We supply small garment-printing shops, which ask for a press that one person can run while preparing the next shirt.
Please design a clamshell heat transfer press with electromagnetic auto-release, to stand on a bench.

1. Volume is 1,500 a year. Aim for a works cost of 450 dollars, assembled and tested.
2. The pressing face is 400 x 500 mm. It must reach 200 °C, and at 180 °C stay within 5 K either side of its mean.
3. Normal pressing force is 2.5 kN, and the press must stand 3 kN. Closing at 2.5 kN may take no more than 200 N at the grip.
4. It must take anything from one thin layer to work 12 mm thick, pressed evenly from front to back. The operator sets the pressure without tools.
5. When the time is up it opens by itself, taking at least a second. It must also open if the mains fails, or when the operator wants, whatever the timer is doing.
6. Open, it gives at least 300 mm of clear height at the front edge.
7. It stands on a bench 900 mm deep, under a shelf 1,000 mm above the bench. Two people carry it: 65 kg at most.
8. Supply is 230 V from a 13 A socket (BS 1363).
9. Apart from the pressing face, no hot metal may be open to a casual hand.
10. If the temperature control fails, heating must stop before any part of the platen reaches 300 °C, and stay off until someone resets it.
11. The lower table must come off by hand. Our accessory tables have two M10 threads, 230 mm apart across the width.
12. It must travel shut, with nothing swinging in the carton.

---

**Getting 2.5 kN from one hand**

The face is 0.2 m², so 2.5 kN is only 12.5 kPa, but the whole force has to come from one arm. I put the origin under the middle of the face, with x towards the operator. The head's arm hinges at x = -359, so the load sits 359 mm from its axle. With a plain lever on that axle, 200 N would need 2500 x 359 / 200, a handle 4.5 m long. It has to be a toggle.

The handle turns on an upper axle and pushes the arm down through two links. Closed, the links stand 4.4 degrees short of dead centre. Their line passes 206 mm from the lower axle and 14.6 mm from the upper one. At 3 kN the links carry 3000 x 359 / 206 = 5.2 kN together. At 2.5 kN the pressing force alone takes 4360 x 14.6 / 572 = 111 N at the grip, without friction. The peak comes earlier in the stroke, and with pin friction I estimate 175 to 200 N there. That is right on the limit.

A handle 100 mm longer would cut this by 15%. But the grip already rises to 905 mm when open, and the longer one would reach 998 mm under a 1,000 mm shelf. I keep the short handle.

Going nearer to dead centre would also save effort, but the press must open by itself. Friction in the pins uses up about 4 mm of the 14.6 mm lever, so the toggle still pushes back.

**Thick work, pressed evenly**

Pressure could be set by changing the links' length. For work 12 mm thick that tilts the arm by 12/359, or 1.9 degrees, which is 17 mm from front to back of the face. Instead the arm always closes to the same place, and a screw in it sets the head's height. Tr28 x 3 climbs at 2 degrees, so it locks itself. The head goes 10 mm up from the bare pad and 16 mm down. A guide pin keeps it from turning with the screw.

The platen hangs from an adapter plate on four coil springs, so that it can level itself on seams. With 5.6 mm wire, 28 mm outside and three active coils, each gives about 255 N/mm. They start at 0.8 kN and reach 3.9 kN after 3 mm, where posts stop them. At 3 kN they have moved 2.1 mm.

**Letting go**

A magnet at the front edge of the table would have to hold 3000 x 359 / 609 = 1.8 kN, beside the hot face and in the garment's way. On the handle it works behind the toggle's leverage. At 3 kN the toggle pushes back with 77 Nm and a rubber buffer with 18 Nm, which is about 420 N at the magnet, 226 mm from the axle. A bought 12 V, 65 mm magnet is rated 1,670 N, four times that. Its armature rocks on a rubber sleeve so that it lies flat on the poles, and its landing is the handle's stop.

The coil must be live to hold, so a mains failure opens the press. The release button's closed contact lies in series with the coil and works whatever the controller does. At light pressure the platen pushes back little, so the buffer starts the handle up.

Two 650 N gas springs then raise the head. Closed, they give 1300 x 0.099 = 129 Nm, an estimated 2 times the head's weight moment. Plain coil springs would throw the head up. These are damped to 0.05 m/s, and their 55 mm of travel takes 1.1 s.

**An even hot face**

The platen is cast A356 aluminium with a 10 mm floor and a PTFE face. Two 900 W sheathed heaters are cast in and draw 7.8 A. Heaters clamped into milled grooves would save the die, but need long machining on every platen and leave air gaps. At 1,500 a year the die is worth having. It is the only casting die I allow, because of the cost aim. The eight passes lie 50 mm apart, the outermost 25 mm from the edge, and each section also runs along the rear edge.

A thermocouple controls a solid state relay. If that relay fails closed, a separate 260 °C cut-out on the platen opens, and it is reset by hand through a hole in the cover. Above the ribs lie mineral fibre and a sheet cover. A slotted guard stands 14 mm higher on ceramic spacers.

**Frame, mass and making**

A cast frame would need its own pattern and machining. Laser-cut plate in stock gauges needs only welding jigs, so the cost aim settles it. The frame sides are 6.35 mm S355, and arm, handle and links mostly 4.76 mm S235. The welded frame, arm and handle are powder coated. The frame's axle holes are reamed after welding. In the rail, 1500 N x 333 mm / 6380 mm³ gives 78 MPa on each side.

The axles are 14 mm and span 32.6 mm from frame plate to arm plate. The lower one also takes the gas springs' push, about 3.3 kN at each end: 3300 x 32.6 / 264 = 408 MPa. Mild steel would yield, so axles and toggle pins are 42CrMo4, to be ordered quenched and tempered, which yields at 900 MPa in this size.

The table is plain 15.88 mm 5052 plate, laser cut and tapped, 8.5 kg. In steel it would weigh 25 kg and take the press past 65 kg. Two M10 star knobs hold it from below. A 10 mm silicone sponge pad is glued on.

The case sits between the uprights, above the lower axle. Behind them its 138 mm would make the press 944 mm deep. Case and guard are folded DC01 sheet. Screw, posts and pins are turned from bar, and the pressure nut is bronze. The knob is phenolic on a steel bush, grip and feet are moulded rubber, and the controller housing is flame-retardant ABS. Magnet, gas springs, heaters, relay, transformer, switches and fasteners are bought.

**Putting it together**

The frame is welded, then gets feet, table and pad. The arm is fitted with nut, magnet, screw and adapter plate, and the finished platen is screwed up to it through the springs. This head goes onto the lower axle. The case follows, then its equipped back plate, then the handle on the upper axle, and the links from outside. The gas springs are clipped on at full length with the head propped open. Last, an M5 screw through the armature's hollow screw into the magnet locks the press shut for transport.

**Against the brief**

1. Volume: not shown; one casting die and stock plate suit 1,500 a year, but the welding and assembly hours must be worked out. Cost: not costed; parts and labour must be priced against the 450 dollars before release.
2. Face size: met, 400 x 500 mm. 200 °C: to be tested; the heaters have 1.8 kW against an estimated loss of 1.3 kW, open at 225 °C. Evenness: to be tested; I estimate about 5 K either side at 180 °C, with no margin, and 7 K at 225 °C. Should the first platens exceed 5 K, the 10 mm floor must be thickened.
3. 3 kN: to be tested by loading the press; rail and axles are worked above, but the upright beside its windows isn't, and must be before release. Grip: to be tested, 175 to 200 N estimated; above 200 N the pins need low-friction bushes. 3 kN takes about 250 N.
4. Work 12 mm thick: met; the head rises 10 mm, and the springs take the other 2 mm at no more than 2.9 kN. One thin layer: met; the head's 16 mm down exceeds the springs' 3 mm and the pad's whole 10 mm. Even pressure from front to back: to be tested, as frame and arm give a little under load. The knob needs no tools.
5. Release at time, on mains failure and by button: met by the circuit; opening at the lightest pressure is to be worked out beyond the buffer's 5 mm of push, and tested. Opening time: 1.1 s by the damper's rating, to be tested.
6. Front opening: met, 348 mm, or 335 mm with the head screwed right down.
7. Depth: met, 806 mm over the fittings on the back, which leaves 94 mm of the 900 for the cord. Height open: met, 905 mm of 1,000. Mass: met, 55 kg of 65.
8. Supply: met, 7.8 A for the heaters and about 0.1 A for the transformer, of 13 A.
9. Hot metal: missed. At the front and sides the guard's 30 mm hem ends 4 mm above the pressing face. An 11 mm hem would leave the lowest 12 mm of the platen's edge bare there, and 11 mm of the hot inner cover above it. Still bare are the adapter plate, the four post screws, the upper 22 mm of the four springs, the head's conduit gland, the hot inner cover along the rear and in the guard's notch, and the platen's edge, its lowest 12 mm at the rear and its lowest 4 mm at the front and sides. From below, a finger can also get behind the hem, which stands 11 to 12 mm off the inner cover. The release button is placed so that a finger stays 11 mm from the nearest hot screw. Before release the guard must be extended to cover all this bare metal, clear of the moving arm and links, with the release button and the cut-out's reset still in reach, and its own heat tested. The model still shows the guard without this extension.
10. Overheating: to be tested; I estimate 271 °C at the hottest place. The cut-out stays open until reset.
11. Table: met, M10 at 230 mm.
12. Transport: met, with the M5 transit screw, which holds handle to arm against about 120 N.

Two more weak spots are mine. The platen's thick bosses may hide shrinkage, so the first castings must be sectioned. And the arm's 11 mm conduit bends to about 40 mm radius with the head open, which leaves little to spare, so it must be tested by repeated opening with its cores in place.

design.py (build123d, millimetres) builds the pieces and their assembly, and ends with product, the parts list, where each made piece names the folder of its shop programs. Part 1 of 2:

FILE: design.py
"""Clamshell heat transfer press, 400 x 500, with electromagnetic auto-release. Drawn closed."""
from math import acos, atan2, cos, degrees, dist, radians, sin, tan

from build123d import *


# Stock gauges and tube
HEAVY, PLATE, SHEET, THIN = 6.35, 4.76, 1.52, 0.91
SLEEVE_D, SLEEVE_WALL = 20, 2.5
WASHER_T = 1.6

TOP_PIVOT, LOW_PIVOT = (-336, 351), (-359, 152)
HANDLE_PIN, ARM_PIN = (-156, 287), (-39, 235)
AXLE_D, PIN_D, SPIGOT_D, PLAY = 14, 12, 10, 0.1
END_PLAY, LINK_W = 0.5, 30
LIFT = 72  # swing of the handle

# Frame
FRAME_IN, REAR_X, RAIL_X, RAIL_Z = 69, -511, 150, 16
FRAME_OUT = FRAME_IN + HEAVY
BED_L, BED_W, CLAMP_Y = 300, 280, 115
FOOT_XS, FOOT_Y, FOOT_H = (-434, 98), 118, 19
FOOT_SEAT = 10
BRACE_Z, BRACE_H = 188, 106
TIE_PLATE_W = 48  # lies flat over the gas springs' feet, inside the heel
SHELF_XS, SHELF_Y = (-496, -390), 40

# Table and head
FACE_L, FACE_W, CORNER_R = 500, 400, 10
TABLE_Z, TABLE_T, PAD_T = 100, 15.88, 10
FACE_Z = TABLE_Z + TABLE_T + PAD_T
PLATEN_T, RIB_H, SEAT_H, RIM_H, RIM_W = 10, 20, 24, 43, 7  # heights over the hot face
NECK_D, NECK_H = 26, 40  # each spring seat is cast as the neck of a riser and milled down
HEATER_D, HEATER_H, HEATER_PITCH, HEATER_X, HEATER_BEND = 8, 12, 50, 215, 20
HEATER_REAR_X = -228  # each section runs along the rear edge, behind its tails, so that the face heats evenly
TAIL_X, TAIL_ANGLE, TAIL_L, TERMINAL_L = -160, 20, 32, 19  # the tails slope up, their live ends 10 clear of cover and casting
TAIL_BOSS_X, TAIL_BOSS_D, TAIL_BOSS_H = TAIL_X - 10, 18, 27
HEATER_YS, TAIL_YS = (-100, 100), (-HEATER_PITCH / 2, HEATER_PITCH / 2)
CUTOUT_AT, CUTOUT_PITCH, PROBE_AT, EARTH_AT = (-190, -50), 24, (-190, 50), (-227, 0)
HEAD_GLAND_AT, GROMMET_AT = (-228, 95), (-222, 48)
CORNERS = [(i * (FACE_L / 2 - CORNER_R), j * (FACE_W / 2 - CORNER_R)) for i in (-1, 1) for j in (-1, 1)]
SPRINGS = [(i * 74, j * 62) for i in (-1, 1) for j in (-1, 1)]
COVER_Z = FACE_Z + RIM_H + THIN
GUARD_L, GUARD_W, GUARD_T, GUARD_GAP = 518, 420, 1.21, 14
CORNER_HOLE = 8.5  # room for the hot platen to grow
GUARD_Z = COVER_Z + GUARD_GAP + GUARD_T
GUARD_BUFFERS = [(x, s * y) for x, y in ((112, 45), (25, 103), (-100, 103)) for s in (-1, 1)]  # they take a hand laid on the guard
SKIRT_H, SKIRT_ANGLE, HEM_H, GUARD_RELIEF = 25, 15, 30, 2.5  # the hem ends 4 above the hot face
VENT_L, VENT_W, SIDE_VENTS, FRONT_VENTS = 18, 5, (7, 27), (6, 29)  # count, pitch
ADAPTER_Z, ADAPTER_T, GUIDE_X, GUIDE_D = 200, 7.94, -58, 10
SPRING_D, SPRING_WIRE, SPRING_COILS, SPRING_FREE, FLOAT = 28, 5.6, 3, 43, 3
SPRING_L = ADAPTER_Z - ADAPTER_T - FACE_Z - SEAT_H

# Arm and pressure screw, Tr28 x 3
ARM_OUT, ARM_Z, ARM_LOW, NOSE_X, NAPE_X = 42, 252, 211, 98, -308
ARM_IN, ARM_H = ARM_OUT - PLATE, ARM_Z - PLATE - ARM_LOW
BULKHEAD_X = -190
BUTTON_AT, BUTTON_H = (54, 234), 12
THREAD_D, LEAD, THREAD_DEPTH, THREAD_L, SCREW_ROOT, NUT_ROOT = 28, 3, 1.75, 66, 1.1, 1
THRUST_T, TOE_D, TOE_TAP, TOE_WASHER_T, SHANK_D, SHANK_L = 2, 20, 18, 4, 18, 32
BUSH_D, BUSH_L, BUSH_BARE, BUSH_GROOVE, CROSS_PIN_H = 26, 44, 17, 30, 9
BUSH_FOOT_D = 32  # lands on the nut's solid face, outside its thread
TOE_L = THRUST_T + ADAPTER_T + 0.5
SCREW_Z = ADAPTER_Z + THRUST_T
NUT_D, NUT_L, FLANGE_D, FLANGE_T = 42, 26, 62, 6.5
NUT_SCREWS = [(i * 18.5, j * 18.5) for i in (-1, 1) for j in (-1, 1)]
KNOB_Z, KNOB_D, KNOB_RIM, KNOB_LOBES = SCREW_Z + THREAD_L, 76, 27, 6
RAISE, LOWER = 10, KNOB_Z - ARM_Z  # travel of the head from the bare pad; work to 14 thick takes 2.5 kN
COLLAR_D, COLLAR_L, RUN_OUT = 40, ARM_Z - NUT_L - RAISE - SCREW_Z, 5  # the collar meets the nut and ends the rise
MAGNET_X, MAGNET_D, MAGNET_H, SIDE_SCREW_X, BLOCK_Z, BLOCK_W, BLOCK_H = -110, 65, 35, -103, 219, 30, 12
MAGNET_AT = (MAGNET_X - SIDE_SCREW_X, 0)  # on block and contact bracket
MAGNET_Z = BLOCK_Z + BLOCK_H / 2 + MAGNET_H
ARMATURE_T, SPANNER_HOLE_AT = 9, (10, -14)
BUFFER_Z = MAGNET_Z + ARMATURE_T + 2  # the armature rocks on a rubber buffer, so that it lies flat on the poles
HOLLOW_AF, HOLLOW_HEAD, HOLLOW_D, HOLLOW_STUD, HOLLOW_BORE = 17, 6, 12, 10, 5.5  # the armature's screw, bored for the transit screw
KICK_AT = (HANDLE_PIN[0], 20)  # a buffer under the handle's cross tube starts it up at light pressure

# Gas springs
STRUT_FOOT, STRUT_TIP, BALL_OFFSET = (-482, 40), (-332, 55), 13  # rod down
STRUT_Y, ANCHOR_REACH, ANCHOR_NOSE, BRACKET_DROP, BRACKET_NOSE = ARM_IN - PLATE - BALL_OFFSET, 18, 13, 22, 16

# Handle
GRIP_AT, BAR_H, BAR_Z, CRANK_X, CRANK, CRANK_ANGLE = (235, 315.5), 30, 303, -70, 22, 30
RISE_X, WEB_X, WEB_L = -24, 98, 90
RISE = atan2(GRIP_AT[1] - BAR_Z, GRIP_AT[0] - RISE_X)
GRIP_IN, CORE_D = ARM_IN + CRANK, 16
CONTACT_Z, EAR_Z, EAR_W, EAR_OUT = 284, 305, 36, ARM_IN - 0.3
TIE_AT, TIE_W, TIE_H = (-347, 360), 10, 8
REED_AT, FLAG_W = (20, 318), 14  # (y, z); below the pivot, where the magnet draws straight away from the switch

# Case and controller
CASE_X, CASE_Z, KNEE_Z, CASE_IN, SLOPE = -373, 283, 381, 66, 21
CROWN_R, CROWN_Z, LIP_ANGLE = 56, 506, 50
BACK_Z = (285, 474)
BACK_SCREWS = [(y, z) for y in (-39, 39) for z in (294, 466)]
BREAKER_AT, MAINS_AT, BACK_STUD_AT = (-56, 461), (30, 340), (0, 350)  # on the back, (y, z)
ROCKER_AT, SIDE_GLAND_AT = (-450, 383), (-445, 330)  # on the right side, (x, z)
SUPPLY_AT, FLOOR_GLAND_AT, STUD_AT = (-444, -37), (-413, 22), (-470, 15)
RELAY_PITCH, SUPPLY_PITCH = 47.6, 50
SINK_AT, SINK_H, SINK_PITCH, VENT_ZS = (0, 395), 35, 30, (316, 443)  # on the back, between two rows of vents
PANEL_UP, BEZEL_W, BEZEL_H, BEZEL_T, BOX_W, BOX_H = 58, 108, 70, 2.5, 102, 65
SCREEN_V, KEY_V, KEY_D = 5, -24, 7.2
DISPLAY_T = 3.5
KEYS = [(-23 + 21 * k, KEY_V) for k in range(4)]
BOARD_W, BOARD_H, BOARD_T, BOARD_GAP, BOSS_U, BOSS_VS = 97, 59, 1.6, 8, 44, (-10, 20)  # the terminals' pins stay 1.6 clear of the display
BOSSES = [(i * BOSS_U, v) for i in (-1, 1) for v in BOSS_VS]
TERMINALS = ["supply", "magnet", "relay", "release", "reed", "probe"]
TERMINAL_PITCH, POLE_PITCH, TERMINAL_V, HEADER_AT = 12, 3.5, 24, (0, -13)

UP = (Align.CENTER, Align.CENTER, Align.MIN)
DOWN = (Align.CENTER, Align.CENTER, Align.MAX)


def rounded(*corners):
    """A face through corners (x, y) or (x, y, radius)."""
    with BuildSketch() as sketch:
        Polygon(*[c[:2] for c in corners], align=None)
        for x, y, radius in (c for c in corners if len(c) == 3):
            fillet(sketch.vertices().sort_by_distance((x, y))[0], radius)
    face = sketch.face()
    return face if face.normal_at().Z > 0 else -face


def folded(points, t, radii):
    """The section of a sheet whose middle runs through points, with these inside radii."""
    with BuildSketch() as sketch:
        with BuildLine():
            FilletPolyline(*points, radius=[r + t / 2 for r in radii])
        trace(line_width=t)
    return sketch.sketch


def channel(half_width, height, t):
    """A U section that stands on y = 0."""
    w = half_width - t / 2
    return folded([(-w, height), (-w, t / 2), (w, t / 2), (w, height)], t, [t, t])


def turned(*corners):
    """A body of revolution about Z, from corners (r, z) or (r, z, radius)."""
    with BuildPart() as body:
        with BuildSketch(Plane.XZ):
            add(rounded(*corners))
        revolve(axis=Axis.Z)
    return body.part


def holes(d, *centres):
    """Round holes for a sketch, to subtract."""
    return Sketch([Pos(c) * Face(Wire.make_circle(d / 2)) for c in centres])


def tapped(d, depth, pitch):
    """A blind tapped hole down from z = 0, with the drill's run-out and point."""
    core, floor = (d - pitch) / 2, -depth - 3 * pitch
    return turned((0, 0), (d / 2, 0), (d / 2, -depth), (core, -depth), (core, floor), (0, floor - 0.6 * core))


def thread_grooves(root_r, open_r, root_w, first_z, turns):
    """The turns of a right-handed trapezoidal groove."""
    open_w = root_w + 2 * abs(open_r - root_r) * tan(radians(15))
    section = Plane.XZ * rounded((root_r, -root_w / 2), (open_r, -open_w / 2), (open_r, open_w / 2), (root_r, root_w / 2))
    turn = Solid.sweep(section, Edge.make_helix(LEAD, LEAD, root_r), is_frenet=True)
    return [Pos(0, 0, first_z + k * LEAD) * turn for k in range(turns)]


# Frame

def make_frame_side():
    rail_top = TABLE_Z - HEAVY
    with BuildPart() as side:
        with BuildSketch():
            add(rounded((REAR_X, RAIL_Z, 50), (RAIL_X, RAIL_Z, 10), (RAIL_X, rail_top), (-358, rail_top, 18), (-335, 160, 24),
                        (-364, 176, 14), (-394, 250, 110), (-347, 326, 22), (-316, 334, 18), (-316, 370, 19), (-368, 369, 20),
                        (-406, 462, 62), (-482, 470, 44), (REAR_X, 436, 30)))
            add(rounded((-474, 214, 10), (-416, 214, 5), (-419, 278, 120), (-393, 328, 20), (-434, 426, 22), (-473, 428, 14)), mode=Mode.SUBTRACT)
            add(rounded((-475, 90, 9), (-391, 90, 4), (-391, 162, 34), (-475, 162, 4)), mode=Mode.SUBTRACT)
            add(holes(AXLE_D, TOP_PIVOT, LOW_PIVOT), mode=Mode.SUBTRACT)
        extrude(amount=HEAVY)
    return side.part


def make_bed():
    with BuildPart() as bed:
        with BuildSketch():
            RectangleRounded(BED_L, BED_W, 20)
            RectangleRounded(BED_L - 100, 90, 20, mode=Mode.SUBTRACT)
            add(holes(11, (0, -CLAMP_Y), (0, CLAMP_Y)), mode=Mode.SUBTRACT)
        extrude(amount=HEAVY)
    return bed.part


def waisted(width, height, shoulder, dip):
    """A cross plate whose free edges are hollowed between two shoulders."""
    half = width / 2 - shoulder
    radius = (half**2 + dip**2) / (2 * dip)
    with BuildSketch() as sketch:
        Rectangle(width, height)
        with GridLocations(0, height + 2 * (radius - dip), 1, 2):
            Circle(radius, mode=Mode.SUBTRACT)
    return sketch.sketch


def make_brace():
    with BuildPart() as brace:
        with BuildSketch():
            add(waisted(2 * FRAME_IN, BRACE_H, 8, 8))
            with GridLocations(66, 0, 2, 1):
                RectangleRounded(38, 60, 8, mode=Mode.SUBTRACT)
        extrude(amount=PLATE)
    return brace.part


def make_frame_tie():  # carries the gas springs
    with BuildPart() as tie:
        Box(TIE_PLATE_W, 2 * FRAME_IN, HEAVY, align=UP)
    return tie.part


def make_shelf():
    with BuildPart() as shelf:
        Box(20, 2 * FRAME_IN, PLATE, align=UP)
        Hole(4 / 2)  # M4 for the frame's earth
        with GridLocations(0, 2 * SHELF_Y, 1, 2):
            Hole(6 / 2)
    return shelf.part


def make_foot_tab():
    reach = FOOT_Y - FRAME_OUT
    with BuildPart() as tab:
        with BuildSketch():
            add(rounded((-32, reach), (0, -35, 13), (32, reach)))
            Circle(6.6 / 2, mode=Mode.SUBTRACT)
        extrude(amount=PLATE)
    return tab.part


def make_foot():
    return turned((3.2, FOOT_H), (11.5, FOOT_H), (9, 0, 1.5), (5.7, 0), (5.5, FOOT_SEAT), (3.2, FOOT_SEAT))


def make_strut_anchor():  # hangs under the frame tie; its ears are rounded to stay inside the heel
    with BuildPart() as anchor:
        with BuildSketch(Plane.YZ):
            add(channel(ARM_IN, ANCHOR_REACH + ANCHOR_NOSE, PLATE))
        extrude(amount=16, both=True)
        fillet(anchor.edges().filter_by(Axis.Y).group_by(Axis.Z)[-1], ANCHOR_NOSE)
        with Locations(Plane.XZ * Pos(0, ANCHOR_REACH)):
            Hole(8.2 / 2)
    return anchor.part


# Table and head

def make_table():
    with BuildPart() as table:
        with BuildSketch():
            RectangleRounded(FACE_L, FACE_W, CORNER_R)
            add(holes(10, (0, -CLAMP_Y), (0, CLAMP_Y)), mode=Mode.SUBTRACT)  # M10 for the star knobs
        extrude(amount=TABLE_T)
    return table.part


def make_pad():
    with BuildPart() as pad:
        with BuildSketch():
            RectangleRounded(FACE_L, FACE_W, CORNER_R)
        extrude(amount=PAD_T)
    return pad.part


def heater_path(start_x):
    """Four passes of one heater section, in the plane z = 0: the outer two join along the rear edge, the inner two end in the tails."""
    p, x = HEATER_PITCH, HEATER_X - HEATER_PITCH / 2
    with BuildLine() as path:
        Line((start_x, -p / 2), (x, -p / 2))
        ThreePointArc((x, -p / 2), (HEATER_X, -p), (x, -1.5 * p))
        FilletPolyline((x, -1.5 * p), (HEATER_REAR_X, -1.5 * p), (HEATER_REAR_X, 1.5 * p), (x, 1.5 * p), radius=HEATER_BEND)
        ThreePointArc((x, 1.5 * p), (HEATER_X, p), (x, p / 2))
        Line((x, p / 2), (start_x, p / 2))
    return path.wire()


def tail_end(y):
    """Where a heater's sheath ends and its terminal begins, with z along the tail."""
    way = Vector(-1, 0, 0).rotate(Axis.Y, TAIL_ANGLE)
    return Location(Plane(Vector(TAIL_X, y) + way * TAIL_L, x_dir=(0, 1, 0), z_dir=way))


def make_heater():  # bought in this shape and cast into the platen; nothing is bent afterwards
    start = TAIL_X + HEATER_BEND
    with BuildPart() as heater:
        with BuildLine() as path:
            add(heater_path(start))
            for y in TAIL_YS:
                FilletPolyline((start, y, 0), (TAIL_X, y, 0), tail_end(y).position, radius=HEATER_BEND)
        with BuildSketch(Plane(path.wire() @ 0, z_dir=path.wire() % 0)):
            Circle(HEATER_D / 2)
        sweep(path=path.wire())
        with Locations(*[tail_end(y) for y in TAIL_YS]):  # ceramic bush, M4 pin and nuts
            add(turned((0, 0), (3.5, 0), (3.5, 5), (2, 5), (2, 8), (4, 8), (4, 16), (2, 16), (2, TERMINAL_L), (0, TERMINAL_L)))
    return heater.part


def platen_casting(stock=0):
    """The platen as it leaves the die, without its heaters."""
    draft = tan(radians(3))

    def boss(r, h):
        foot = r + draft * (h - PLATEN_T)
        return turned((0, 2), (foot + 4, 2), (foot + 4, PLATEN_T), (foot, PLATEN_T, 3), (r, h), (0, h))

    with BuildPart() as platen:
        with BuildSketch(Plane.XY.offset(-stock)):
            RectangleRounded(FACE_L, FACE_W, CORNER_R)
        extrude(amount=RIM_H + 2 * stock, taper=1.5)
        with BuildSketch(Plane.XY.offset(PLATEN_T)) as tray:
            Rectangle(FACE_L - 2 * RIM_W, FACE_W - 2 * RIM_W)
            add(holes(18, *CORNERS), mode=Mode.SUBTRACT)
            fillet(tray.vertices(), 5)
        extrude(amount=RIM_H, taper=-1.5, mode=Mode.SUBTRACT)
        fillet(platen.edges().filter_by_position(Axis.Z, PLATEN_T - 0.1, PLATEN_T + 0.1), 3)
        for y in HEATER_YS:
            with BuildSketch(Plane.YZ.offset(TAIL_BOSS_X)):
                with Locations((y + TAIL_YS[0], 0)):
                    add(rounded((-13, 4), (13, 4), (13, PLATEN_T), (9, PLATEN_T, 3), (7, RIB_H, 5), (-7, RIB_H, 5), (-9, PLATEN_T, 3), (-13, PLATEN_T)))
            sweep(path=Pos(0, y) * heater_path(TAIL_BOSS_X))
            with Locations([(TAIL_BOSS_X, y + tail) for tail in TAIL_YS]):
                add(boss(TAIL_BOSS_D / 2, TAIL_BOSS_H))
        with Locations(SPRINGS):
            add(boss(NECK_D / 2, NECK_H))
        with Locations(PROBE_AT, EARTH_AT):
            add(boss(7, RIB_H + stock))
        with BuildSketch(Plane.XY.offset(PLATEN_T)):
            with Locations(CUTOUT_AT):
                SlotCenterToCenter(CUTOUT_PITCH, 19)
        extrude(amount=RIB_H - PLATEN_T + stock, taper=3)
        fillet(platen.edges(Select.LAST).group_by(Axis.Z)[0], 2)
    return platen.part


PLATEN_TAPS = {  # size: depth, pitch, mouths
    6: (15, 1, [(*c, RIM_H) for c in CORNERS] + [(*s, SEAT_H) for s in SPRINGS]),
    4: (10, 0.7, [(*PROBE_AT, RIB_H), (*EARTH_AT, RIB_H)] + [(CUTOUT_AT[0] + s * CUTOUT_PITCH / 2, CUTOUT_AT[1], RIB_H) for s in (-1, 1)])}


def make_platen():
    with BuildPart() as platen:
        add(platen_casting())
        with Locations([(*at, SEAT_H) for at in SPRINGS]):
            Cylinder(NECK_D, NECK_H, align=UP, mode=Mode.SUBTRACT)
        with Locations([(0, y, HEATER_H) for y in HEATER_YS]):
            add(make_heater(), mode=Mode.SUBTRACT)
        for size, (depth, pitch, mouths) in PLATEN_TAPS.items():
            with Locations(mouths):
                add(tapped(size, depth, pitch), mode=Mode.SUBTRACT)
    return platen.part


def make_insulation():
    with BuildPart() as mat:
        with BuildSketch():
            add(rounded((TAIL_X, -190, 5), (226, -190, 5), (226, 190, 5), (TAIL_X, 190, 5)))
            add(holes(SPRING_D + 6, *SPRINGS), mode=Mode.SUBTRACT)
        extrude(amount=RIM_H - RIB_H)
    return mat.part


def make_inner_cover():
    half_l, half_w, depth = FACE_L / 2 + 3, FACE_W / 2 + 3, 32
    with BuildPart() as cover:
        with BuildSketch(Plane.YZ):
            add(channel(half_w, depth, THIN), rotation=180)
        extrude(amount=half_l - 3, both=True)
        with BuildSketch(Plane.XZ):
            add(channel(half_l, depth, THIN), rotation=180)
        extrude(amount=half_w - 3, both=True)
        for d, centres in ((CORNER_HOLE, CORNERS), (SPRING_D + 3, SPRINGS), (16.3, [HEAD_GLAND_AT]), (8, [GROMMET_AT]), (3.5, [CUTOUT_AT])):
            with Locations(centres):
                Hole(d / 2)
    return cover.part


def skirt(half_across, start, end, vents, open_start):
    """One side of the guard, along x, with its top face at z = 0: a slotted slope and an upright hem."""
    t, relief, gap = GUARD_T, GUARD_RELIEF, GUARD_T + 0.5
    flare, edge = (SKIRT_H - t / 2) * tan(radians(SKIRT_ANGLE)), half_across - t / 2
    slope = Plane((0, edge + flare / 2, -(SKIRT_H + t / 2) / 2), x_dir=(1, 0, 0), z_dir=(0, cos(radians(SKIRT_ANGLE)), sin(radians(SKIRT_ANGLE))))
    ends = [(end - relief, 1), (end - relief, -relief), (end + flare - gap, 1 - SKIRT_H), (end + flare - gap, -SKIRT_H - HEM_H)]
    with BuildPart() as side:
        with BuildSketch(Plane.YZ):
            add(folded([(half_across - relief, -t / 2), (edge, -t / 2), (edge + flare, -SKIRT_H), (edge + flare, -SKIRT_H - HEM_H)], t, [t, t]))
        extrude(amount=GUARD_L, both=True)
        with BuildSketch(Plane.XZ):
            add(rounded(*ends, *([(start, -SKIRT_H - HEM_H, 5), (start, 1)] if open_start else [(-x, z) for x, z in ends[::-1]])))
        extrude(amount=GUARD_L, both=True, mode=Mode.INTERSECT)
        with BuildSketch(slope):
            with GridLocations(vents[1], 0, vents[0], 1):
                SlotOverall(VENT_L, VENT_W, rotation=90)
        extrude(amount=2, both=True, mode=Mode.SUBTRACT)
    return side.part


def make_guard():  # its corners are left unwelded
    half_l, half_w = GUARD_L / 2, GUARD_W / 2
    notch = [(96, 88, 12), (-205, 88, 35), (-218, 133), (-half_l, 152)]
    edge = [*notch, (-half_l, half_w - GUARD_RELIEF), (half_l - GUARD_RELIEF, half_w - GUARD_RELIEF)]
    side = skirt(half_w, -half_l, half_l, SIDE_VENTS, True)
    with BuildPart() as guard:
        with BuildSketch():
            add(rounded(*edge, *[(x, -y, *r) for x, y, *r in edge[::-1]]))
            add(holes(CORNER_HOLE, *CORNERS), mode=Mode.SUBTRACT)
        extrude(amount=-GUARD_T)
        add([side, side.mirror(Plane.XZ)])
        add(skirt(half_l, -half_w, half_w, FRONT_VENTS, False), rotation=(0, 0, -90))
    return guard.part


def make_tube(d, wall, length):
    with BuildPart() as tube:
        Cylinder(d / 2, length, align=UP)
        Hole(d / 2 - wall)
    return tube.part


TUBES = {  # diameter, wall, length
    "Axle spacer": (SLEEVE_D, SLEEVE_WALL, FRAME_IN - ARM_OUT - END_PLAY),
    "Cross tube": (SLEEVE_D, SLEEVE_WALL, 2 * ARM_IN)}

POST_D, POST_NECK = 16, 12

def make_spring_post():  # guides the spring, sets its preload and stops it short of solid
    shoulder, top = SPRING_L - FLOAT, SPRING_L + ADAPTER_T
    return turned((3.3, 0), (POST_D / 2, 0), (POST_D / 2, shoulder), (POST_NECK / 2, shoulder), (POST_NECK / 2, top), (3.3, top))

def make_adapter_plate():
    with BuildPart() as plate:
        with BuildSketch():
            RectangleRounded(176, 150, 12)
            for d, centres in ((POST_NECK + 1.4, SPRINGS), (TOE_D + 0.4, [(0, 0)]), (10, [(GUIDE_X, 0)])):
                add(holes(d, *centres), mode=Mode.SUBTRACT)
        extrude(amount=-ADAPTER_T)
    return plate.part


GUIDE_L, GUIDE_STUD, GUIDE_FOOT, GUIDE_FOOT_D = ARM_Z + LOWER + 4 - ADAPTER_Z, 15, 35, 18


def make_guide_pin():  # keeps the head from turning with the screw
    r, foot = GUIDE_D / 2, GUIDE_FOOT_D / 2
    return turned((0, -GUIDE_STUD), (4, -GUIDE_STUD), (5, 1 - GUIDE_STUD), (5, -2.5), (4, -2.5), (4, 0), (foot, 0),
                  (foot, GUIDE_FOOT), (r, GUIDE_FOOT), (r, GUIDE_L - 1), (r - 1, GUIDE_L), (0, GUIDE_L))


# Arm

def make_arm_side(button):
    top = ARM_Z - PLATE
    with BuildPart() as side:
        with BuildSketch():
            add(rounded((NOSE_X - PLATE, ARM_LOW), (NOSE_X - PLATE, top), (NAPE_X, top), (-363, 210, 25), (-404, 75, 5), (-364, 75, 5), (-322, ARM_LOW, 85)))
            for d, centre in [(AXLE_D, LOW_PIVOT), (PIN_D, ARM_PIN), (6.6, (SIDE_SCREW_X, BLOCK_Z))] + [(16, BUTTON_AT)] * button:
                add(holes(d, centre), mode=Mode.SUBTRACT)
        extrude(amount=PLATE)
    return side.part


def make_arm_top():
    with BuildPart() as top:
        with BuildSketch():
            Polygon((NAPE_X, -ARM_OUT), (NOSE_X - PLATE, -ARM_OUT), (NOSE_X - PLATE, ARM_OUT), (NAPE_X, ARM_OUT), align=None)
            for d, centre in ((NUT_D + 0.8, (0, 0)), (MAGNET_D + 2, (MAGNET_X, 0)), (6, KICK_AT)):
                add(holes(d, centre), mode=Mode.SUBTRACT)
            with Locations((GUIDE_X, 0)):  # the head may nod without bending the guide pin
                SlotCenterToCenter(2, GUIDE_D + 0.6, mode=Mode.SUBTRACT)
        extrude(amount=PLATE)
    return top.part


def make_arm_nose():
    with BuildPart() as nose:
        Box(2 * ARM_OUT, ARM_Z - ARM_LOW, PLATE, align=UP)
    return nose.part


def make_arm_bulkhead():
    with BuildPart() as bulkhead:
        Box(2 * ARM_IN, ARM_H, PLATE, align=UP)
        Hole(16 / 2)  # M16 x 1.5 for the conduit gland
    return bulkhead.part


def make_nut_support():
    with BuildPart() as support:
        Box(64, 2 * ARM_IN, HEAVY, align=UP)
        Hole(NUT_D / 2 + 0.2)
        with Locations(NUT_SCREWS):
            Hole(5 / 2)
    return support.part


def make_strut_bracket():
    with BuildPart() as bracket:
        with BuildSketch(Plane.YZ):
            add(channel(ARM_IN, 62, PLATE))
        extrude(amount=80, both=True)
        with BuildSketch(Plane.XZ):
            add(rounded((BRACKET_NOSE, -1), (BRACKET_NOSE, 62, 10), (-60, 62, 10), (-60, -1)))
        extrude(amount=ARM_OUT, both=True, mode=Mode.INTERSECT)
        with Locations(Plane.XZ * Pos(0, BRACKET_DROP)):
            Hole(8.2 / 2)
    return bracket.part


BLOCK_L = 2 * ARM_IN - 0.3


def make_magnet_block():
    with BuildPart() as block:
        Box(BLOCK_W, BLOCK_L, BLOCK_H)
        with Locations(MAGNET_AT):
            Hole(9 / 2)
        with Locations(*[Plane((0, s * BLOCK_L / 2, 0), z_dir=(0, s, 0)) for s in (-1, 1)]):
            add(tapped(6, 12, 1), mode=Mode.SUBTRACT)
    return block.part


NUT_COLLAR = PLATE + HEAVY
NUT_BORE, NUT_PHASE = THREAD_D - LEAD, (SCREW_Z - ARM_Z + LEAD / 2) % LEAD


def make_pressure_nut():
    with BuildPart() as nut:
        add(turned((NUT_BORE / 2, 0), (NUT_D / 2 - 0.5, 0), (NUT_D / 2, -0.5), (NUT_D / 2, -NUT_COLLAR), (FLANGE_D / 2, -NUT_COLLAR),
                   (FLANGE_D / 2, -NUT_COLLAR - FLANGE_T), (19, -NUT_COLLAR - FLANGE_T), (19, -NUT_L), (NUT_BORE / 2, -NUT_L)))
        with Locations(NUT_SCREWS):
            Hole(5.5 / 2)
        first = NUT_PHASE - NUT_L // LEAD * LEAD - 2 * LEAD
        for groove in thread_grooves(NUT_BORE / 2 + THREAD_DEPTH, NUT_BORE / 2 - 0.3, NUT_ROOT, first, NUT_L // LEAD + 3):
            add(groove, mode=Mode.SUBTRACT)
    return nut.part


def make_pressure_screw():
    r, top, core = THREAD_D / 2, THREAD_L + SHANK_L, THREAD_D / 2 - 2
    with BuildPart() as screw:
        add(turned((0, -TOE_L), (TOE_D / 2, -TOE_L), (TOE_D / 2, 0), (COLLAR_D / 2, 0), (COLLAR_D / 2, COLLAR_L), (core, COLLAR_L),
                   (core, COLLAR_L + RUN_OUT), (r, COLLAR_L + RUN_OUT), (r, THREAD_L - 2), (core, THREAD_L),
                   (SHANK_D / 2 - PLAY, THREAD_L), (SHANK_D / 2 - PLAY, top - 1), (SHANK_D / 2 - PLAY - 1, top), (0, top)))
        with Locations(Plane((0, 0, -TOE_L), z_dir=(0, 0, -1))):
            add(tapped(10, TOE_TAP, 1.5), mode=Mode.SUBTRACT)
        with Locations(Plane.XZ * Pos(0, THREAD_L + CROSS_PIN_H)):
            Hole(5 / 2)
        for groove in thread_grooves(r - THREAD_DEPTH, r + 0.3, SCREW_ROOT, (COLLAR_L // LEAD + 1) * LEAD, (THREAD_L - COLLAR_L) // LEAD + 1):
            add(groove, mode=Mode.SUBTRACT)
    return screw.part


def bush_outside():
    r, foot, z = BUSH_D / 2, BUSH_FOOT_D / 2, BUSH_GROOVE
    return turned((0, 0), (foot, 0), (foot, BUSH_BARE), (r, BUSH_BARE), (r, z), (r - 1, z), (r - 1, z + 4), (r, z + 4), (r, BUSH_L - 1), (r - 1, BUSH_L), (0, BUSH_L))


def make_knob_bush():  # knurled where the knob is moulded over it; takes the cross pin and meets the nut
    with BuildPart() as bush:
        add(bush_outside())
        add(turned((0, 0), (SHANK_D / 2, 0), (SHANK_D / 2, SHANK_L + 1), (0, SHANK_L + 1 + 0.3 * SHANK_D)), mode=Mode.SUBTRACT)
        with Locations(Plane.XZ * Pos(0, CROSS_PIN_H)):
            Hole(5 / 2)
    return bush.part


def make_knob():  # cored from below
    r, rim, top = KNOB_D / 2, KNOB_RIM, KNOB_RIM + 27
    with BuildPart() as knob:
        add(turned((0, BUSH_BARE), (18.5, BUSH_BARE, 1), (19.5, top - 8, 3), (27, top - 8, 3), (28, rim), (r, rim), (r - 0.6, top - 4, 6), (32, top, 3),
                   (22, top, 1), (20, top - 2, 1), (16.5, top - 2, 0.5), (15.5, top + 3, 1.5), (0, top + 3)))
        with Locations((0, 0, rim)):
            with PolarLocations(r + 7, KNOB_LOBES, start_angle=-60):
                Cone(12, 13, 30, align=UP, mode=Mode.SUBTRACT)
        add(bush_outside(), mode=Mode.SUBTRACT)
    return knob.part


# Handle and linkage

def make_handle_bar(hand):
    top, low, (gx, gz) = BAR_Z + BAR_H / 2, BAR_Z - BAR_H / 2, GRIP_AT
    run, flat = CRANK / tan(radians(CRANK_ANGLE)), CRANK_X - 6
    tip = Vector(-sin(RISE), cos(RISE)) * BAR_H / 2
    with BuildPart() as bar:
        with BuildSketch(Plane.XZ):
            add(folded([(-360, 0), (CRANK_X, 0), (CRANK_X + run, hand * CRANK), (260, hand * CRANK)], PLATE, [PLATE, PLATE]))
        extrude(amount=-400)
        with BuildSketch():
            add(rounded((-355, 367, 10), (-355, 337, 13), (-158, 274, 40), (flat, low), (RISE_X, low), (gx - tip.X, gz - tip.Y),
                        (gx + tip.X, gz + tip.Y), (RISE_X, top), (flat, top), (-262, 368, 150)))
            with Locations(GRIP_AT):
                Circle(BAR_H / 2)
            with Locations((SIDE_SCREW_X + 3, EAR_Z)):
                SlotCenterToCenter(10, 6.6, mode=Mode.SUBTRACT)
            for d, centre in ((AXLE_D, TOP_PIVOT), (PIN_D, HANDLE_PIN), (6.6, GRIP_AT)):
                add(holes(d, centre), mode=Mode.SUBTRACT)
        extrude(amount=2 * CRANK, both=True, mode=Mode.INTERSECT)
    return bar.part


def make_handle_web():
    with BuildPart() as web:
        with BuildSketch():
            add(waisted(2 * GRIP_IN, WEB_L, 7, 17))
            for s in (-1, 1):
                add(rounded((s * 10, -15, 7), (s * 49, -25, 7), (s * 49, 25, 7), (s * 10, 15, 7)), mode=Mode.SUBTRACT)
        extrude(amount=-PLATE)
    return web.part


def make_handle_tie():
    with BuildPart() as tie:
        Box(TIE_W, 2 * ARM_IN, TIE_H)
    return tie.part


def make_switch_flag():  # hangs from the handle's tie and carries the switch's magnet
    with BuildPart() as flag:
        with BuildSketch():
            top = TIE_AT[1] - TIE_H / 2 - REED_AT[1]
            add(rounded((-FLAG_W / 2, -4, 3), (FLAG_W / 2, -4, 3), (FLAG_W / 2, top), (-FLAG_W / 2, top)))
        extrude(amount=PLATE)
    return flag.part


def make_contact_bracket():
    ear_top = EAR_Z - CONTACT_Z + 10
    with BuildPart() as bracket:
        with BuildSketch(Plane.YZ):
            add(channel(EAR_OUT, ear_top, PLATE))
        extrude(amount=EAR_W / 2, both=True)
        fillet(bracket.edges().filter_by(Axis.Y).group_by(Axis.Z)[-1], 7)
        Cylinder(27, PLATE, align=UP)
        with Locations(MAGNET_AT):
            Hole(HOLLOW_D / 2 + 0.5)
        with Locations(Plane.XZ * Pos(0, EAR_Z - CONTACT_Z)):
            Hole(6.6 / 2)
    return bracket.part


def make_armature():
    with BuildPart() as disc:
        add(turned((5, 0), (MAGNET_D / 2, 0), (MAGNET_D / 2, 3), (25, ARMATURE_T), (5, ARMATURE_T)))
        with Locations(SPANNER_HOLE_AT):
            Hole(5 / 2)
    return disc.part


HOLLOW_L = CONTACT_Z + PLATE - BUFFER_Z


def make_armature_screw():  # a hollow M10 shoulder screw
    tip = -HOLLOW_L - HOLLOW_STUD
    with BuildPart() as screw:
        add(make_nut(HOLLOW_BORE, HOLLOW_AF, HOLLOW_HEAD))
        add(turned((0, 0), (HOLLOW_D / 2, 0), (HOLLOW_D / 2, -HOLLOW_L), (4, -HOLLOW_L), (4, -HOLLOW_L - 2.5), (5, -HOLLOW_L - 2.5), (5, tip + 1), (4, tip), (0, tip)))
        Hole(HOLLOW_BORE / 2)
    return screw.part


def make_grip():
    end = GRIP_IN - 0.5
    with BuildPart() as grip:
        with BuildSketch(Plane.XZ):
            with BuildLine():
                Polyline((CORE_D / 2, 0), (CORE_D / 2, end), (17.5, end), (18, end - 4), (21.5, end - 4), (21.5, end - 12), (15, end - 13))
                ThreePointArc((15, end - 13), (20, 0), (15, 13 - end))
                Polyline((15, 13 - end), (21.5, 12 - end), (21.5, 4 - end), (18, 4 - end), (17.5, -end), (CORE_D / 2, -end), (CORE_D / 2, 0))
            make_face()
        revolve(axis=Axis.Z)
        fillet(grip.edges().filter_by(GeomType.CIRCLE).filter_by(lambda e: abs(e.radius - 21.5) < 0.01), 2.5)
    return grip.part


TAP_DEPTH = 15  # M6 in the ends of rods


def make_grip_core():
    with BuildPart() as core:
        Cylinder(CORE_D / 2, 2 * GRIP_IN)
        chamfer(core.edges().filter_by(GeomType.CIRCLE), 0.5)
        with Locations(*[Plane((0, 0, s * GRIP_IN), z_dir=(0, 0, s)) for s in (-1, 1)]):
            add(tapped(6, TAP_DEPTH, 1), mode=Mode.SUBTRACT)
    return core.part


def make_link():
    with BuildPart() as link:
        with BuildSketch():
            SlotCenterPoint((Vector(HANDLE_PIN) + Vector(ARM_PIN)) / 2, ARM_PIN, LINK_W)
            add(holes(SPIGOT_D, HANDLE_PIN, ARM_PIN), mode=Mode.SUBTRACT)
        extrude(amount=PLATE)
    return link.part


LINK_IN, SPIGOT_L = ARM_OUT + END_PLAY, 4.3


def make_toggle_pin():
    r, s, end = (PIN_D - PLAY) / 2, (SPIGOT_D - PLAY) / 2, LINK_IN + SPIGOT_L
    half = [(0, end), (s - 0.4, end), (s, end - 0.4), (s, LINK_IN), (r - 0.3, LINK_IN), (r, LINK_IN - 0.8)]
    with BuildPart() as pin:
        add(turned(*half, *[(x, -z) for x, z in half[::-1]]))
        with Locations(*[Plane((0, 0, k * end), z_dir=(0, 0, k)) for k in (-1, 1)]):
            add(tapped(6, TAP_DEPTH, 1), mode=Mode.SUBTRACT)
    return pin.part


AXLE_HALF, AXLE_STUD = FRAME_OUT + 0.4, 12  # screw and nut seat on the axle and leave the frame unsqueezed


def make_axle():
    r, tip = (AXLE_D - PLAY) / 2, -AXLE_HALF - AXLE_STUD
    with BuildPart() as axle:
        add(turned((0, AXLE_HALF), (r - 0.6, AXLE_HALF), (r, AXLE_HALF - 0.6), (r, 1.5 - AXLE_HALF), (r - 0.6, -AXLE_HALF), (4, -AXLE_HALF), (4, -AXLE_HALF - 2.5),
                   (5, -AXLE_HALF - 2.5), (5, tip + 1), (4, tip), (0, tip)))  # M10 stud
        with Locations((0, 0, AXLE_HALF)):
            add(tapped(6, TAP_DEPTH, 1), mode=Mode.SUBTRACT)
    return axle.part


# Case and controller

PANEL = Plane((CASE_X - PANEL_UP * sin(radians(SLOPE)), 0, KNEE_Z + PANEL_UP * cos(radians(SLOPE))), x_dir=(0, 1, 0), z_dir=(cos(radians(SLOPE)), 0, sin(radians(SLOPE))))
FLOOR_Z, PILOT_D, CLINCH_D, FRAME_STUD_AT = CASE_Z + SHEET, 3.3, 6.4, (SHELF_XS[0], 0)
CASE_SCREWS = [(x, s * SHELF_Y) for x in SHELF_XS for s in (-1, 1)]
SUPPLY_SCREWS = [(SUPPLY_AT[0] + s * SUPPLY_PITCH / 2, SUPPLY_AT[1]) for s in (-1, 1)]
SINK_SCREWS = [(SINK_AT[0], SINK_AT[1] + s * SINK_PITCH / 2) for s in (-1, 1)]


def case_corners(inset):
    """The corners of the case's profile, inset from its outside: bottom rear, bottom front, knee, crown, lip."""
    a, b, r, cz = radians(SLOPE), radians(180 - 90 + LIP_ANGLE), CROWN_R - inset, CROWN_Z - CROWN_R
    cx = CASE_X - (CROWN_R + (cz - KNEE_Z) * sin(a)) / cos(a)
    reach, rear = r / cos((b - a) / 2), REAR_X + inset
    return [(rear, CASE_Z + inset), (CASE_X - inset, CASE_Z + inset), (CASE_X - inset, KNEE_Z - inset * tan(a / 2)),
            (cx + reach * cos((a + b) / 2), cz + reach * sin((a + b) / 2)), (rear, cz + (r - (rear - cx) * cos(b)) / sin(b))]


def make_case_shell():
    rear = REAR_X + SHEET / 2
    with BuildPart() as shell:
        with BuildSketch(Plane.XZ):
            add(folded([(rear, CASE_Z + 19), *case_corners(SHEET / 2), (rear, BACK_Z[1] - 14)], SHEET, [SHEET, SHEET, SHEET, CROWN_R - SHEET, SHEET]))
        extrude(amount=CASE_IN, both=True)
        with BuildSketch(PANEL):
            RectangleRounded(BOX_W + 0.8, BOX_H + 0.8, 1)
        with BuildSketch(Plane.XY.offset(CASE_Z)):
            for d, centres in ((CLINCH_D, CASE_SCREWS), (14, [FRAME_STUD_AT]), (16.3, [FLOOR_GLAND_AT]), (4.5, [STUD_AT, *SUPPLY_SCREWS])):
                add(holes(d, *centres))
        with BuildSketch(Plane.YZ.offset(REAR_X)):
            add(holes(PILOT_D, *BACK_SCREWS))
            with Locations((BREAKER_AT[0] - 4, BREAKER_AT[1])):
                Rectangle(30, 14)
        with BuildSketch(Plane.YZ.offset(CASE_X)):
            add(holes(8.3, REED_AT))
        extrude(amount=2, both=True, mode=Mode.SUBTRACT)
    return shell.part


def make_case_side(right):
    with BuildPart() as side:
        with BuildSketch():
            add(rounded(*[(*c, CROWN_R if k == 3 else 2 * SHEET) for k, c in enumerate(case_corners(0))]))
            if right:
                add(holes(16.3, SIDE_GLAND_AT), mode=Mode.SUBTRACT)
                with Locations(ROCKER_AT):
                    Rectangle(22.2, 30.2, mode=Mode.SUBTRACT)  # for a 22 x 30 rocker switch
        extrude(amount=SHEET)
    return side.part


def make_back_plate():
    with BuildPart() as back:
        with BuildSketch():
            with Locations((0, sum(BACK_Z) / 2)):
                RectangleRounded(2 * CASE_IN, BACK_Z[1] - BACK_Z[0], 5)
            for d, centres in ((4.8, BACK_SCREWS), (10.3, [BREAKER_AT]), (16.3, [MAINS_AT]), (4.5, [BACK_STUD_AT, *SINK_SCREWS])):
                add(holes(d, *centres), mode=Mode.SUBTRACT)
            with Locations([(0, z) for z in VENT_ZS]):
                with GridLocations(8, 0, 11, 1):
                    SlotOverall(20, 3, rotation=90, mode=Mode.SUBTRACT)
        extrude(amount=SHEET)
    return back.part


def make_controller_housing():
    with BuildPart() as housing:
        with BuildSketch():
            RectangleRounded(BEZEL_W, BEZEL_H, 2)
        extrude(amount=BEZEL_T, taper=1.5)
        chamfer(housing.edges().group_by(Axis.Z)[-1], 0.8)
        with BuildSketch():  # wall and bosses
            RectangleRounded(BOX_W, BOX_H, 2)
        extrude(amount=-BOARD_GAP - 1, taper=1)
        with BuildSketch(Plane.XY.offset(-BOARD_GAP - 1)):
            RectangleRounded(BOX_W - 3.4, BOX_H - 3.4, 1)
        extrude(amount=BOARD_GAP + 1, taper=1, mode=Mode.SUBTRACT)
        fillet(housing.faces().filter_by_position(Axis.Z, -0.01, 0.01).sort_by(SortBy.AREA)[-1].edges(), 0.6)
        with Locations(BOSSES):
            Cone(3, 3.15, BOARD_GAP, align=DOWN)
            with Locations((0, 0, -BOARD_GAP)):
                Cone(1.2, 1.1, BOARD_GAP + 1, align=UP, mode=Mode.SUBTRACT)
        with BuildSketch():
            with Locations((0, SCREEN_V)):
                Rectangle(71, 39)
        extrude(amount=BEZEL_T, taper=-35, mode=Mode.SUBTRACT)
        with Locations(KEYS):
            Hole(KEY_D / 2 + 0.3)
    return housing.part


def make_keypad():
    middle = (KEYS[0][0] + KEYS[-1][0]) / 2
    with BuildPart() as keypad:
        with BuildSketch():  # strip and switch pockets
            with Locations((middle, KEY_V)):
                SlotCenterToCenter(KEYS[-1][0] - KEYS[0][0], 12)
        extrude(amount=-BOARD_GAP)
        with Locations(KEYS):
            add(turned((0, -0.7), (4.8, -0.7), (4.9, -BOARD_GAP), (0, -BOARD_GAP)), mode=Mode.SUBTRACT)
            add(turned((0, 0), (KEY_D / 2, 0), (KEY_D / 2 - 0.1, BEZEL_T + 0.8, 0.6), (0, BEZEL_T + 0.8)))
    return keypad.part


def make_board():  # its parts face into the case
    with BuildPart() as board:
        Box(BOARD_W, BOARD_H, BOARD_T, align=UP)
        with Locations(BOSSES):
            Hole(3.2 / 2)
    return board.part


def terminal(name, pole):
    """Where a pole of a screw terminal stands on the board."""
    return ((TERMINALS.index(name) - 2.5) * TERMINAL_PITCH + (0.5 - pole) * POLE_PITCH, TERMINAL_V)


CLAMP_L = BOSS_VS[1] - BOSS_VS[0] + 12


def make_controller_clamp():  # draws the bezel onto the case through a foam pad
    with BuildPart() as clamp:
        with BuildSketch():
            add(rounded((-4.5, -CLAMP_L / 2, 2), (16.5, -CLAMP_L / 2, 2), (16.5, CLAMP_L / 2, 2), (-4.5, CLAMP_L / 2, 2)))
        extrude(amount=SHEET)
        with GridLocations(0, BOSS_VS[1] - BOSS_VS[0], 1, 2):
            Hole(3.4 / 2)
    return clamp.part


# Bought parts

def make_cap_screw(d, length):
    head, key = {5: (8.5, 4), 6: (10, 5), 8: (13, 6), 10: (16, 8)}[d]
    with BuildPart() as screw:
        add(turned((0, -length), (d / 2, -length), (d / 2, 0), (head / 2, 0), (head / 2, 0.9 * d), (head / 2 - 0.1 * d, d), (0, d)))
        with BuildSketch(Plane.XY.offset(d)):
            RegularPolygon(key / 2, 6, major_radius=False)
        extrude(amount=-0.55 * d, mode=Mode.SUBTRACT)
    return screw.part


def make_pan_screw(d, length):
    r, h = {2.9: (2.75, 2.4), 4: (4, 3.1), 4.2: (4, 3.1), 6: (6, 4.6)}[d]
    with BuildPart() as screw:
        add(turned((0, -length), (d / 2, -length), (d / 2, 0), (r, 0), (r, h, 0.55 * h), (0, h)))
        with Locations((0, 0, h)):
            for turn in (0, 90):
                Box(1.1 * r, 0.2 * r, h, rotation=(0, 0, turn), mode=Mode.SUBTRACT)
    return screw.part


def make_block(length, width, height):
    with BuildPart() as block:
        Box(length, width, height, align=UP)
    return block.part


def make_washer(bore, d, t):
    return make_tube(d, (d - bore) / 2, t)


def make_nut(d, flats, h):
    with BuildPart() as nut:
        with BuildSketch():
            RegularPolygon(flats / 2, 6, major_radius=False)
            Circle(d / 2, mode=Mode.SUBTRACT)
        extrude(amount=h)
    return nut.part

def make_dome_nut(d, flats):
    r = 0.475 * flats
    with BuildPart() as nut:
        add(make_nut(d, flats, 0.8 * d))
        add(turned((d / 2, 0.8 * d), (r, 0.8 * d), (r, 2 * d, r - 0.2), (0, 2 * d), (0, 1.2 * d), (d / 2, 1.2 * d)))
    return nut.part


def make_clinch_nut():
    return turned((2.5, -0.9), (CLINCH_D / 2, -0.9), (CLINCH_D / 2, 0), (4.35, 0), (4.35, 2), (2.5, 2))


def make_gland():
    with BuildPart() as gland:
        add(make_nut(10, 22, 5))
        add(turned((5, -8), (8, -8), (8, 5), (9.5, 5), (9.5, 25, 3), (5, 25)))
    return gland.part

def make_grommet():
    return turned((2.5, 2), (5.5, 2, 1), (5.5, 0), (4, 0), (4, -THIN), (5.5, -THIN), (4, -THIN - 2), (2.5, -THIN - 2))


def make_star_knob():
    with BuildPart() as knob:
        add(turned((0, 20), (5, 20), (5, 0), (11, 0), (11, -16), (25, -18, 3), (25, -32, 4), (0, -32)))
        with PolarLocations(31, 7):
            Hole(9)
    return knob.part


def make_electromagnet():
    return turned((0, -12), (2.5, -12), (2.5, 0), (13, 0), (13, -0.5), (28, -0.5), (28, 0), (MAGNET_D / 2, 0), (MAGNET_D / 2, -MAGNET_H), (4, -MAGNET_H), (4, 15 - MAGNET_H), (0, 15 - MAGNET_H))


def make_release_button():
    return turned((0, -26), (6, -26), (6, -16), (8, -16), (8, 0), (11, 0), (11, BUTTON_H - 2, 1), (9.8, BUTTON_H - 2), (9.8, BUTTON_H, 1.5), (0, BUTTON_H))


def make_breaker():
    with BuildPart() as breaker:
        Box(19, 11, 30, align=DOWN)
        add(turned((0, 0), (5, 0), (5, 10), (0, 10)))
    return breaker.part


def make_breaker_boot():
    return turned((5, 0), (8.5, 0), (8.5, 28, 4), (0, 28), (0, 10), (5, 10))


def make_rocker_switch():
    with BuildPart() as switch:
        Box(22, 30, 24, align=DOWN)
        Box(25, 33, 2, align=UP)
        with BuildSketch(Plane.YZ):
            Polygon((-15.7, -SHEET), (-15, -8), (15, -8), (15.7, -SHEET), align=None)
        extrude(amount=6, both=True)
        with BuildSketch(Plane.YZ):
            Polygon((-12, 2), (12, 2), (12, 8), (0, 4), (-12, 4), align=None)
        extrude(amount=9, both=True)
    return switch.part


def make_reed_switch():
    with BuildPart() as switch:
        add(turned((0, -16), (4, -16), (4, 11), (0, 11)))
        add(make_nut(6, 12, 3))
    return switch.part


def make_relay():
    with BuildPart() as relay:
        Box(58, 45, 24, align=UP)
        with Locations([(s * (RELAY_PITCH / 2 + 5), 0, 3) for s in (-1, 1)]):
            Box(22, 12, 24, align=UP, mode=Mode.SUBTRACT)
        with GridLocations(RELAY_PITCH, 0, 2, 1):
            Hole(4.6 / 2)
    return relay.part


def make_heat_sink():
    with BuildPart() as sink:
        Box(60, 50, SINK_H, align=UP)
        with Locations([(0, s * 16, 3 + 8 * k) for s in (-1, 1) for k in range(4)]):
            Box(60, 22, 5, align=UP, mode=Mode.SUBTRACT)
        for pitch, z in ((SINK_PITCH, 0), (RELAY_PITCH, SINK_H)):
            with Locations((-pitch / 2, 0, z), (pitch / 2, 0, z)):
                Cylinder(4 / 2, 2 * 9, mode=Mode.SUBTRACT)
    return sink.part


def make_kick_buffer():  # drawn squeezed
    top = HANDLE_PIN[1] - SLEEVE_D / 2 - ARM_Z
    return turned((0, -6), (3, -6), (3, 0), (10, 0), (10, top, 2), (0, top))


def make_transformer():
    with BuildPart() as transformer:
        Box(66, 48, 42, align=UP)
        with GridLocations(SUPPLY_PITCH, 0, 2, 1):
            Cylinder(4 / 2, 9, align=UP, mode=Mode.SUBTRACT)
    return transformer.part


def make_cutout():
    with BuildPart() as cutout:
        with BuildSketch():
            SlotCenterToCenter(CUTOUT_PITCH, 9)
            add(holes(4.3, (-CUTOUT_PITCH / 2, 0), (CUTOUT_PITCH / 2, 0)), mode=Mode.SUBTRACT)
        extrude(amount=0.8)
        Cylinder(7.8, 12, align=UP)
        Cylinder(1.5, 18, align=UP)  # reset pin, pushed through a hole in the cover
    return cutout.part


def make_probe():
    with BuildPart() as probe:
        add(make_washer(4.3, 9, 0.8))
        with Locations((-4.2, 0)):
            Box(16, 4, 4, align=(Align.MAX, Align.CENTER, Align.MIN))
    return probe.part


def make_display():
    with BuildPart() as display:
        with Locations((0, SCREEN_V)):
            Box(76, 44, DISPLAY_T, align=DOWN)
        with Locations(HEADER_AT):
            Box(15, 2.5, BOARD_GAP, align=DOWN)
    return display.part


def make_plug():
    with BuildPart() as plug:
        Box(48, 50, 22, align=UP)
        fillet(plug.edges().filter_by(Axis.Z), 10)
        with Locations((-11, 0, 22)):
            Box(8, 4, 22, align=UP)
        with Locations((11, -11, 22), (11, 11, 22)):
            Box(4, 6.3, 18, align=UP)
    return plug.part


def swung(point, pivot, angle):
    return Vector(pivot) + (Vector(point) - Vector(pivot)).rotate(Axis.Z, angle)


def arm_angle(lift):
    """The direction from the lower pivot to the arm's toggle pin, with the handle raised by lift."""
    reach = swung(HANDLE_PIN, TOP_PIVOT, lift) - Vector(LOW_PIVOT)
    arm, link = dist(ARM_PIN, LOW_PIVOT), dist(ARM_PIN, HANDLE_PIN)
    return degrees(atan2(reach.Y, reach.X) - acos((reach.length**2 + arm**2 - link**2) / (2 * reach.length * arm)))


OPEN = arm_angle(LIFT) - arm_angle(0)
STRUT = Vector(STRUT_TIP) - Vector(STRUT_FOOT)
BARREL_L, ROD_GUIDE, PISTON_D = 110, 12, 15
ROD_L = (swung(STRUT_TIP, LOW_PIVOT, OPEN) - Vector(STRUT_FOOT)).length - BARREL_L + ROD_GUIDE  # the piston meets the rod's guide and ends the opening


def ball_socket():
    with BuildPart() as socket:
        Cylinder(8, 12, rotation=(90, 0, 0))
        Cylinder(5.5, 18, align=UP)
        with Locations((0, -3)):
            Cylinder(8, 12, rotation=(90, 0, 0))
        Sphere(5.05, mode=Mode.SUBTRACT)
        with Locations((0, 6)):
            Cylinder(3.5, 12, rotation=(90, 0, 0), mode=Mode.SUBTRACT)
    return socket.part


def make_strut_barrel():
    with BuildPart() as barrel:
        add(ball_socket())
        add(turned((0, 18), (9, 18, 2), (9, BARREL_L, 2), (4.05, BARREL_L), (4.05, BARREL_L - ROD_GUIDE),
                   (PISTON_D / 2 + 0.05, BARREL_L - ROD_GUIDE), (PISTON_D / 2 + 0.05, 22), (0, 22)))
    return barrel.part


def make_strut_rod():
    with BuildPart() as rod:
        add(ball_socket())
        add(turned((0, 18), (4, 18), (4, ROD_L), (PISTON_D / 2, ROD_L), (PISTON_D / 2, ROD_L + 6), (0, ROD_L + 6)))
    return rod.part


def make_ball_stud():
    with BuildPart() as stud:
        add(turned((0, -15), (4, -15), (4, 0), (3, 0), (3, BALL_OFFSET), (0, BALL_OFFSET)))
        add(make_nut(4, 13, 4))
        with Locations((0, 0, BALL_OFFSET)):
            Sphere(5)
    return stud.part


def across(at, y, way=-1):
    """A place at (x, z) and y, with its z axis along y times way."""
    return Pos(at[0], y, at[1]) * Rot(-90 * way, 0, 0)


def upright(y, t):
    """The place of a plate drawn in (x, z) that lies from y to y + t."""
    return across((0, 0), y + t)


def along(x, at, way=1):
    """A place at x and (y, z), with its z axis along x times way."""
    return Location(Plane((x, *at), x_dir=(0, way, 0), z_dir=(way, 0, 0)))


if __name__ == "__main__":
    SIDES, FLIP = (-1, 1), Rot(180, 0, 0)
    feet = [(x, s * FOOT_Y) for x in FOOT_XS for s in SIDES]
    pivots, pins = (TOP_PIVOT, LOW_PIVOT), (HANDLE_PIN, ARM_PIN)
    tubes = {name: make_tube(*sizes) for name, sizes in TUBES.items()}
    panel, platen = Location(PANEL), Pos(0, 0, FACE_Z)
    board = panel * Pos(0, 0, -BOARD_GAP) * Rot(0, 180, 0)
    clamps = [panel * Pos(s * BOSS_U, sum(BOSS_VS) / 2, -BOARD_GAP - BOARD_T) * Rot(0, 0, 180 * (s < 0)) for s in SIDES]
    web = Pos(WEB_X, 0, BAR_Z + BAR_H / 2 + (WEB_X - RISE_X) * tan(RISE)) * Rot(0, -degrees(RISE), 0) * Rot(0, 0, 90)
    tie, bulkhead_at, side_y = Pos(STRUT_FOOT[0], 0, STRUT_FOOT[1] + ANCHOR_REACH), (0, ARM_LOW + ARM_H / 2), CASE_IN + SHEET
    strut_way = Vector(STRUT.X, 0, STRUT.Y).normalized()
    strut = lambda at, s, way: Location(Plane((at[0], s * STRUT_Y, at[1]), x_dir=Vector(0, s, 0).cross(strut_way * way), z_dir=strut_way * way))
    balls = [(at, s) for at in (STRUT_FOOT, STRUT_TIP) for s in SIDES]
    # Faces under the M6 end screws: axles, toggle pins, grip
    ends = ([across(at, -AXLE_HALF) for at in pivots] + [across(at, s * (LINK_IN + PLATE), s) for at in pins for s in SIDES]
            + [across(GRIP_AT, s * (GRIP_IN + PLATE), s) for s in SIDES])
    # Faces under the side screws: magnet block, contact bracket
    flanks = [across((SIDE_SCREW_X, z), s * ARM_OUT, s) for z in (BLOCK_Z, EAR_Z) for s in SIDES]
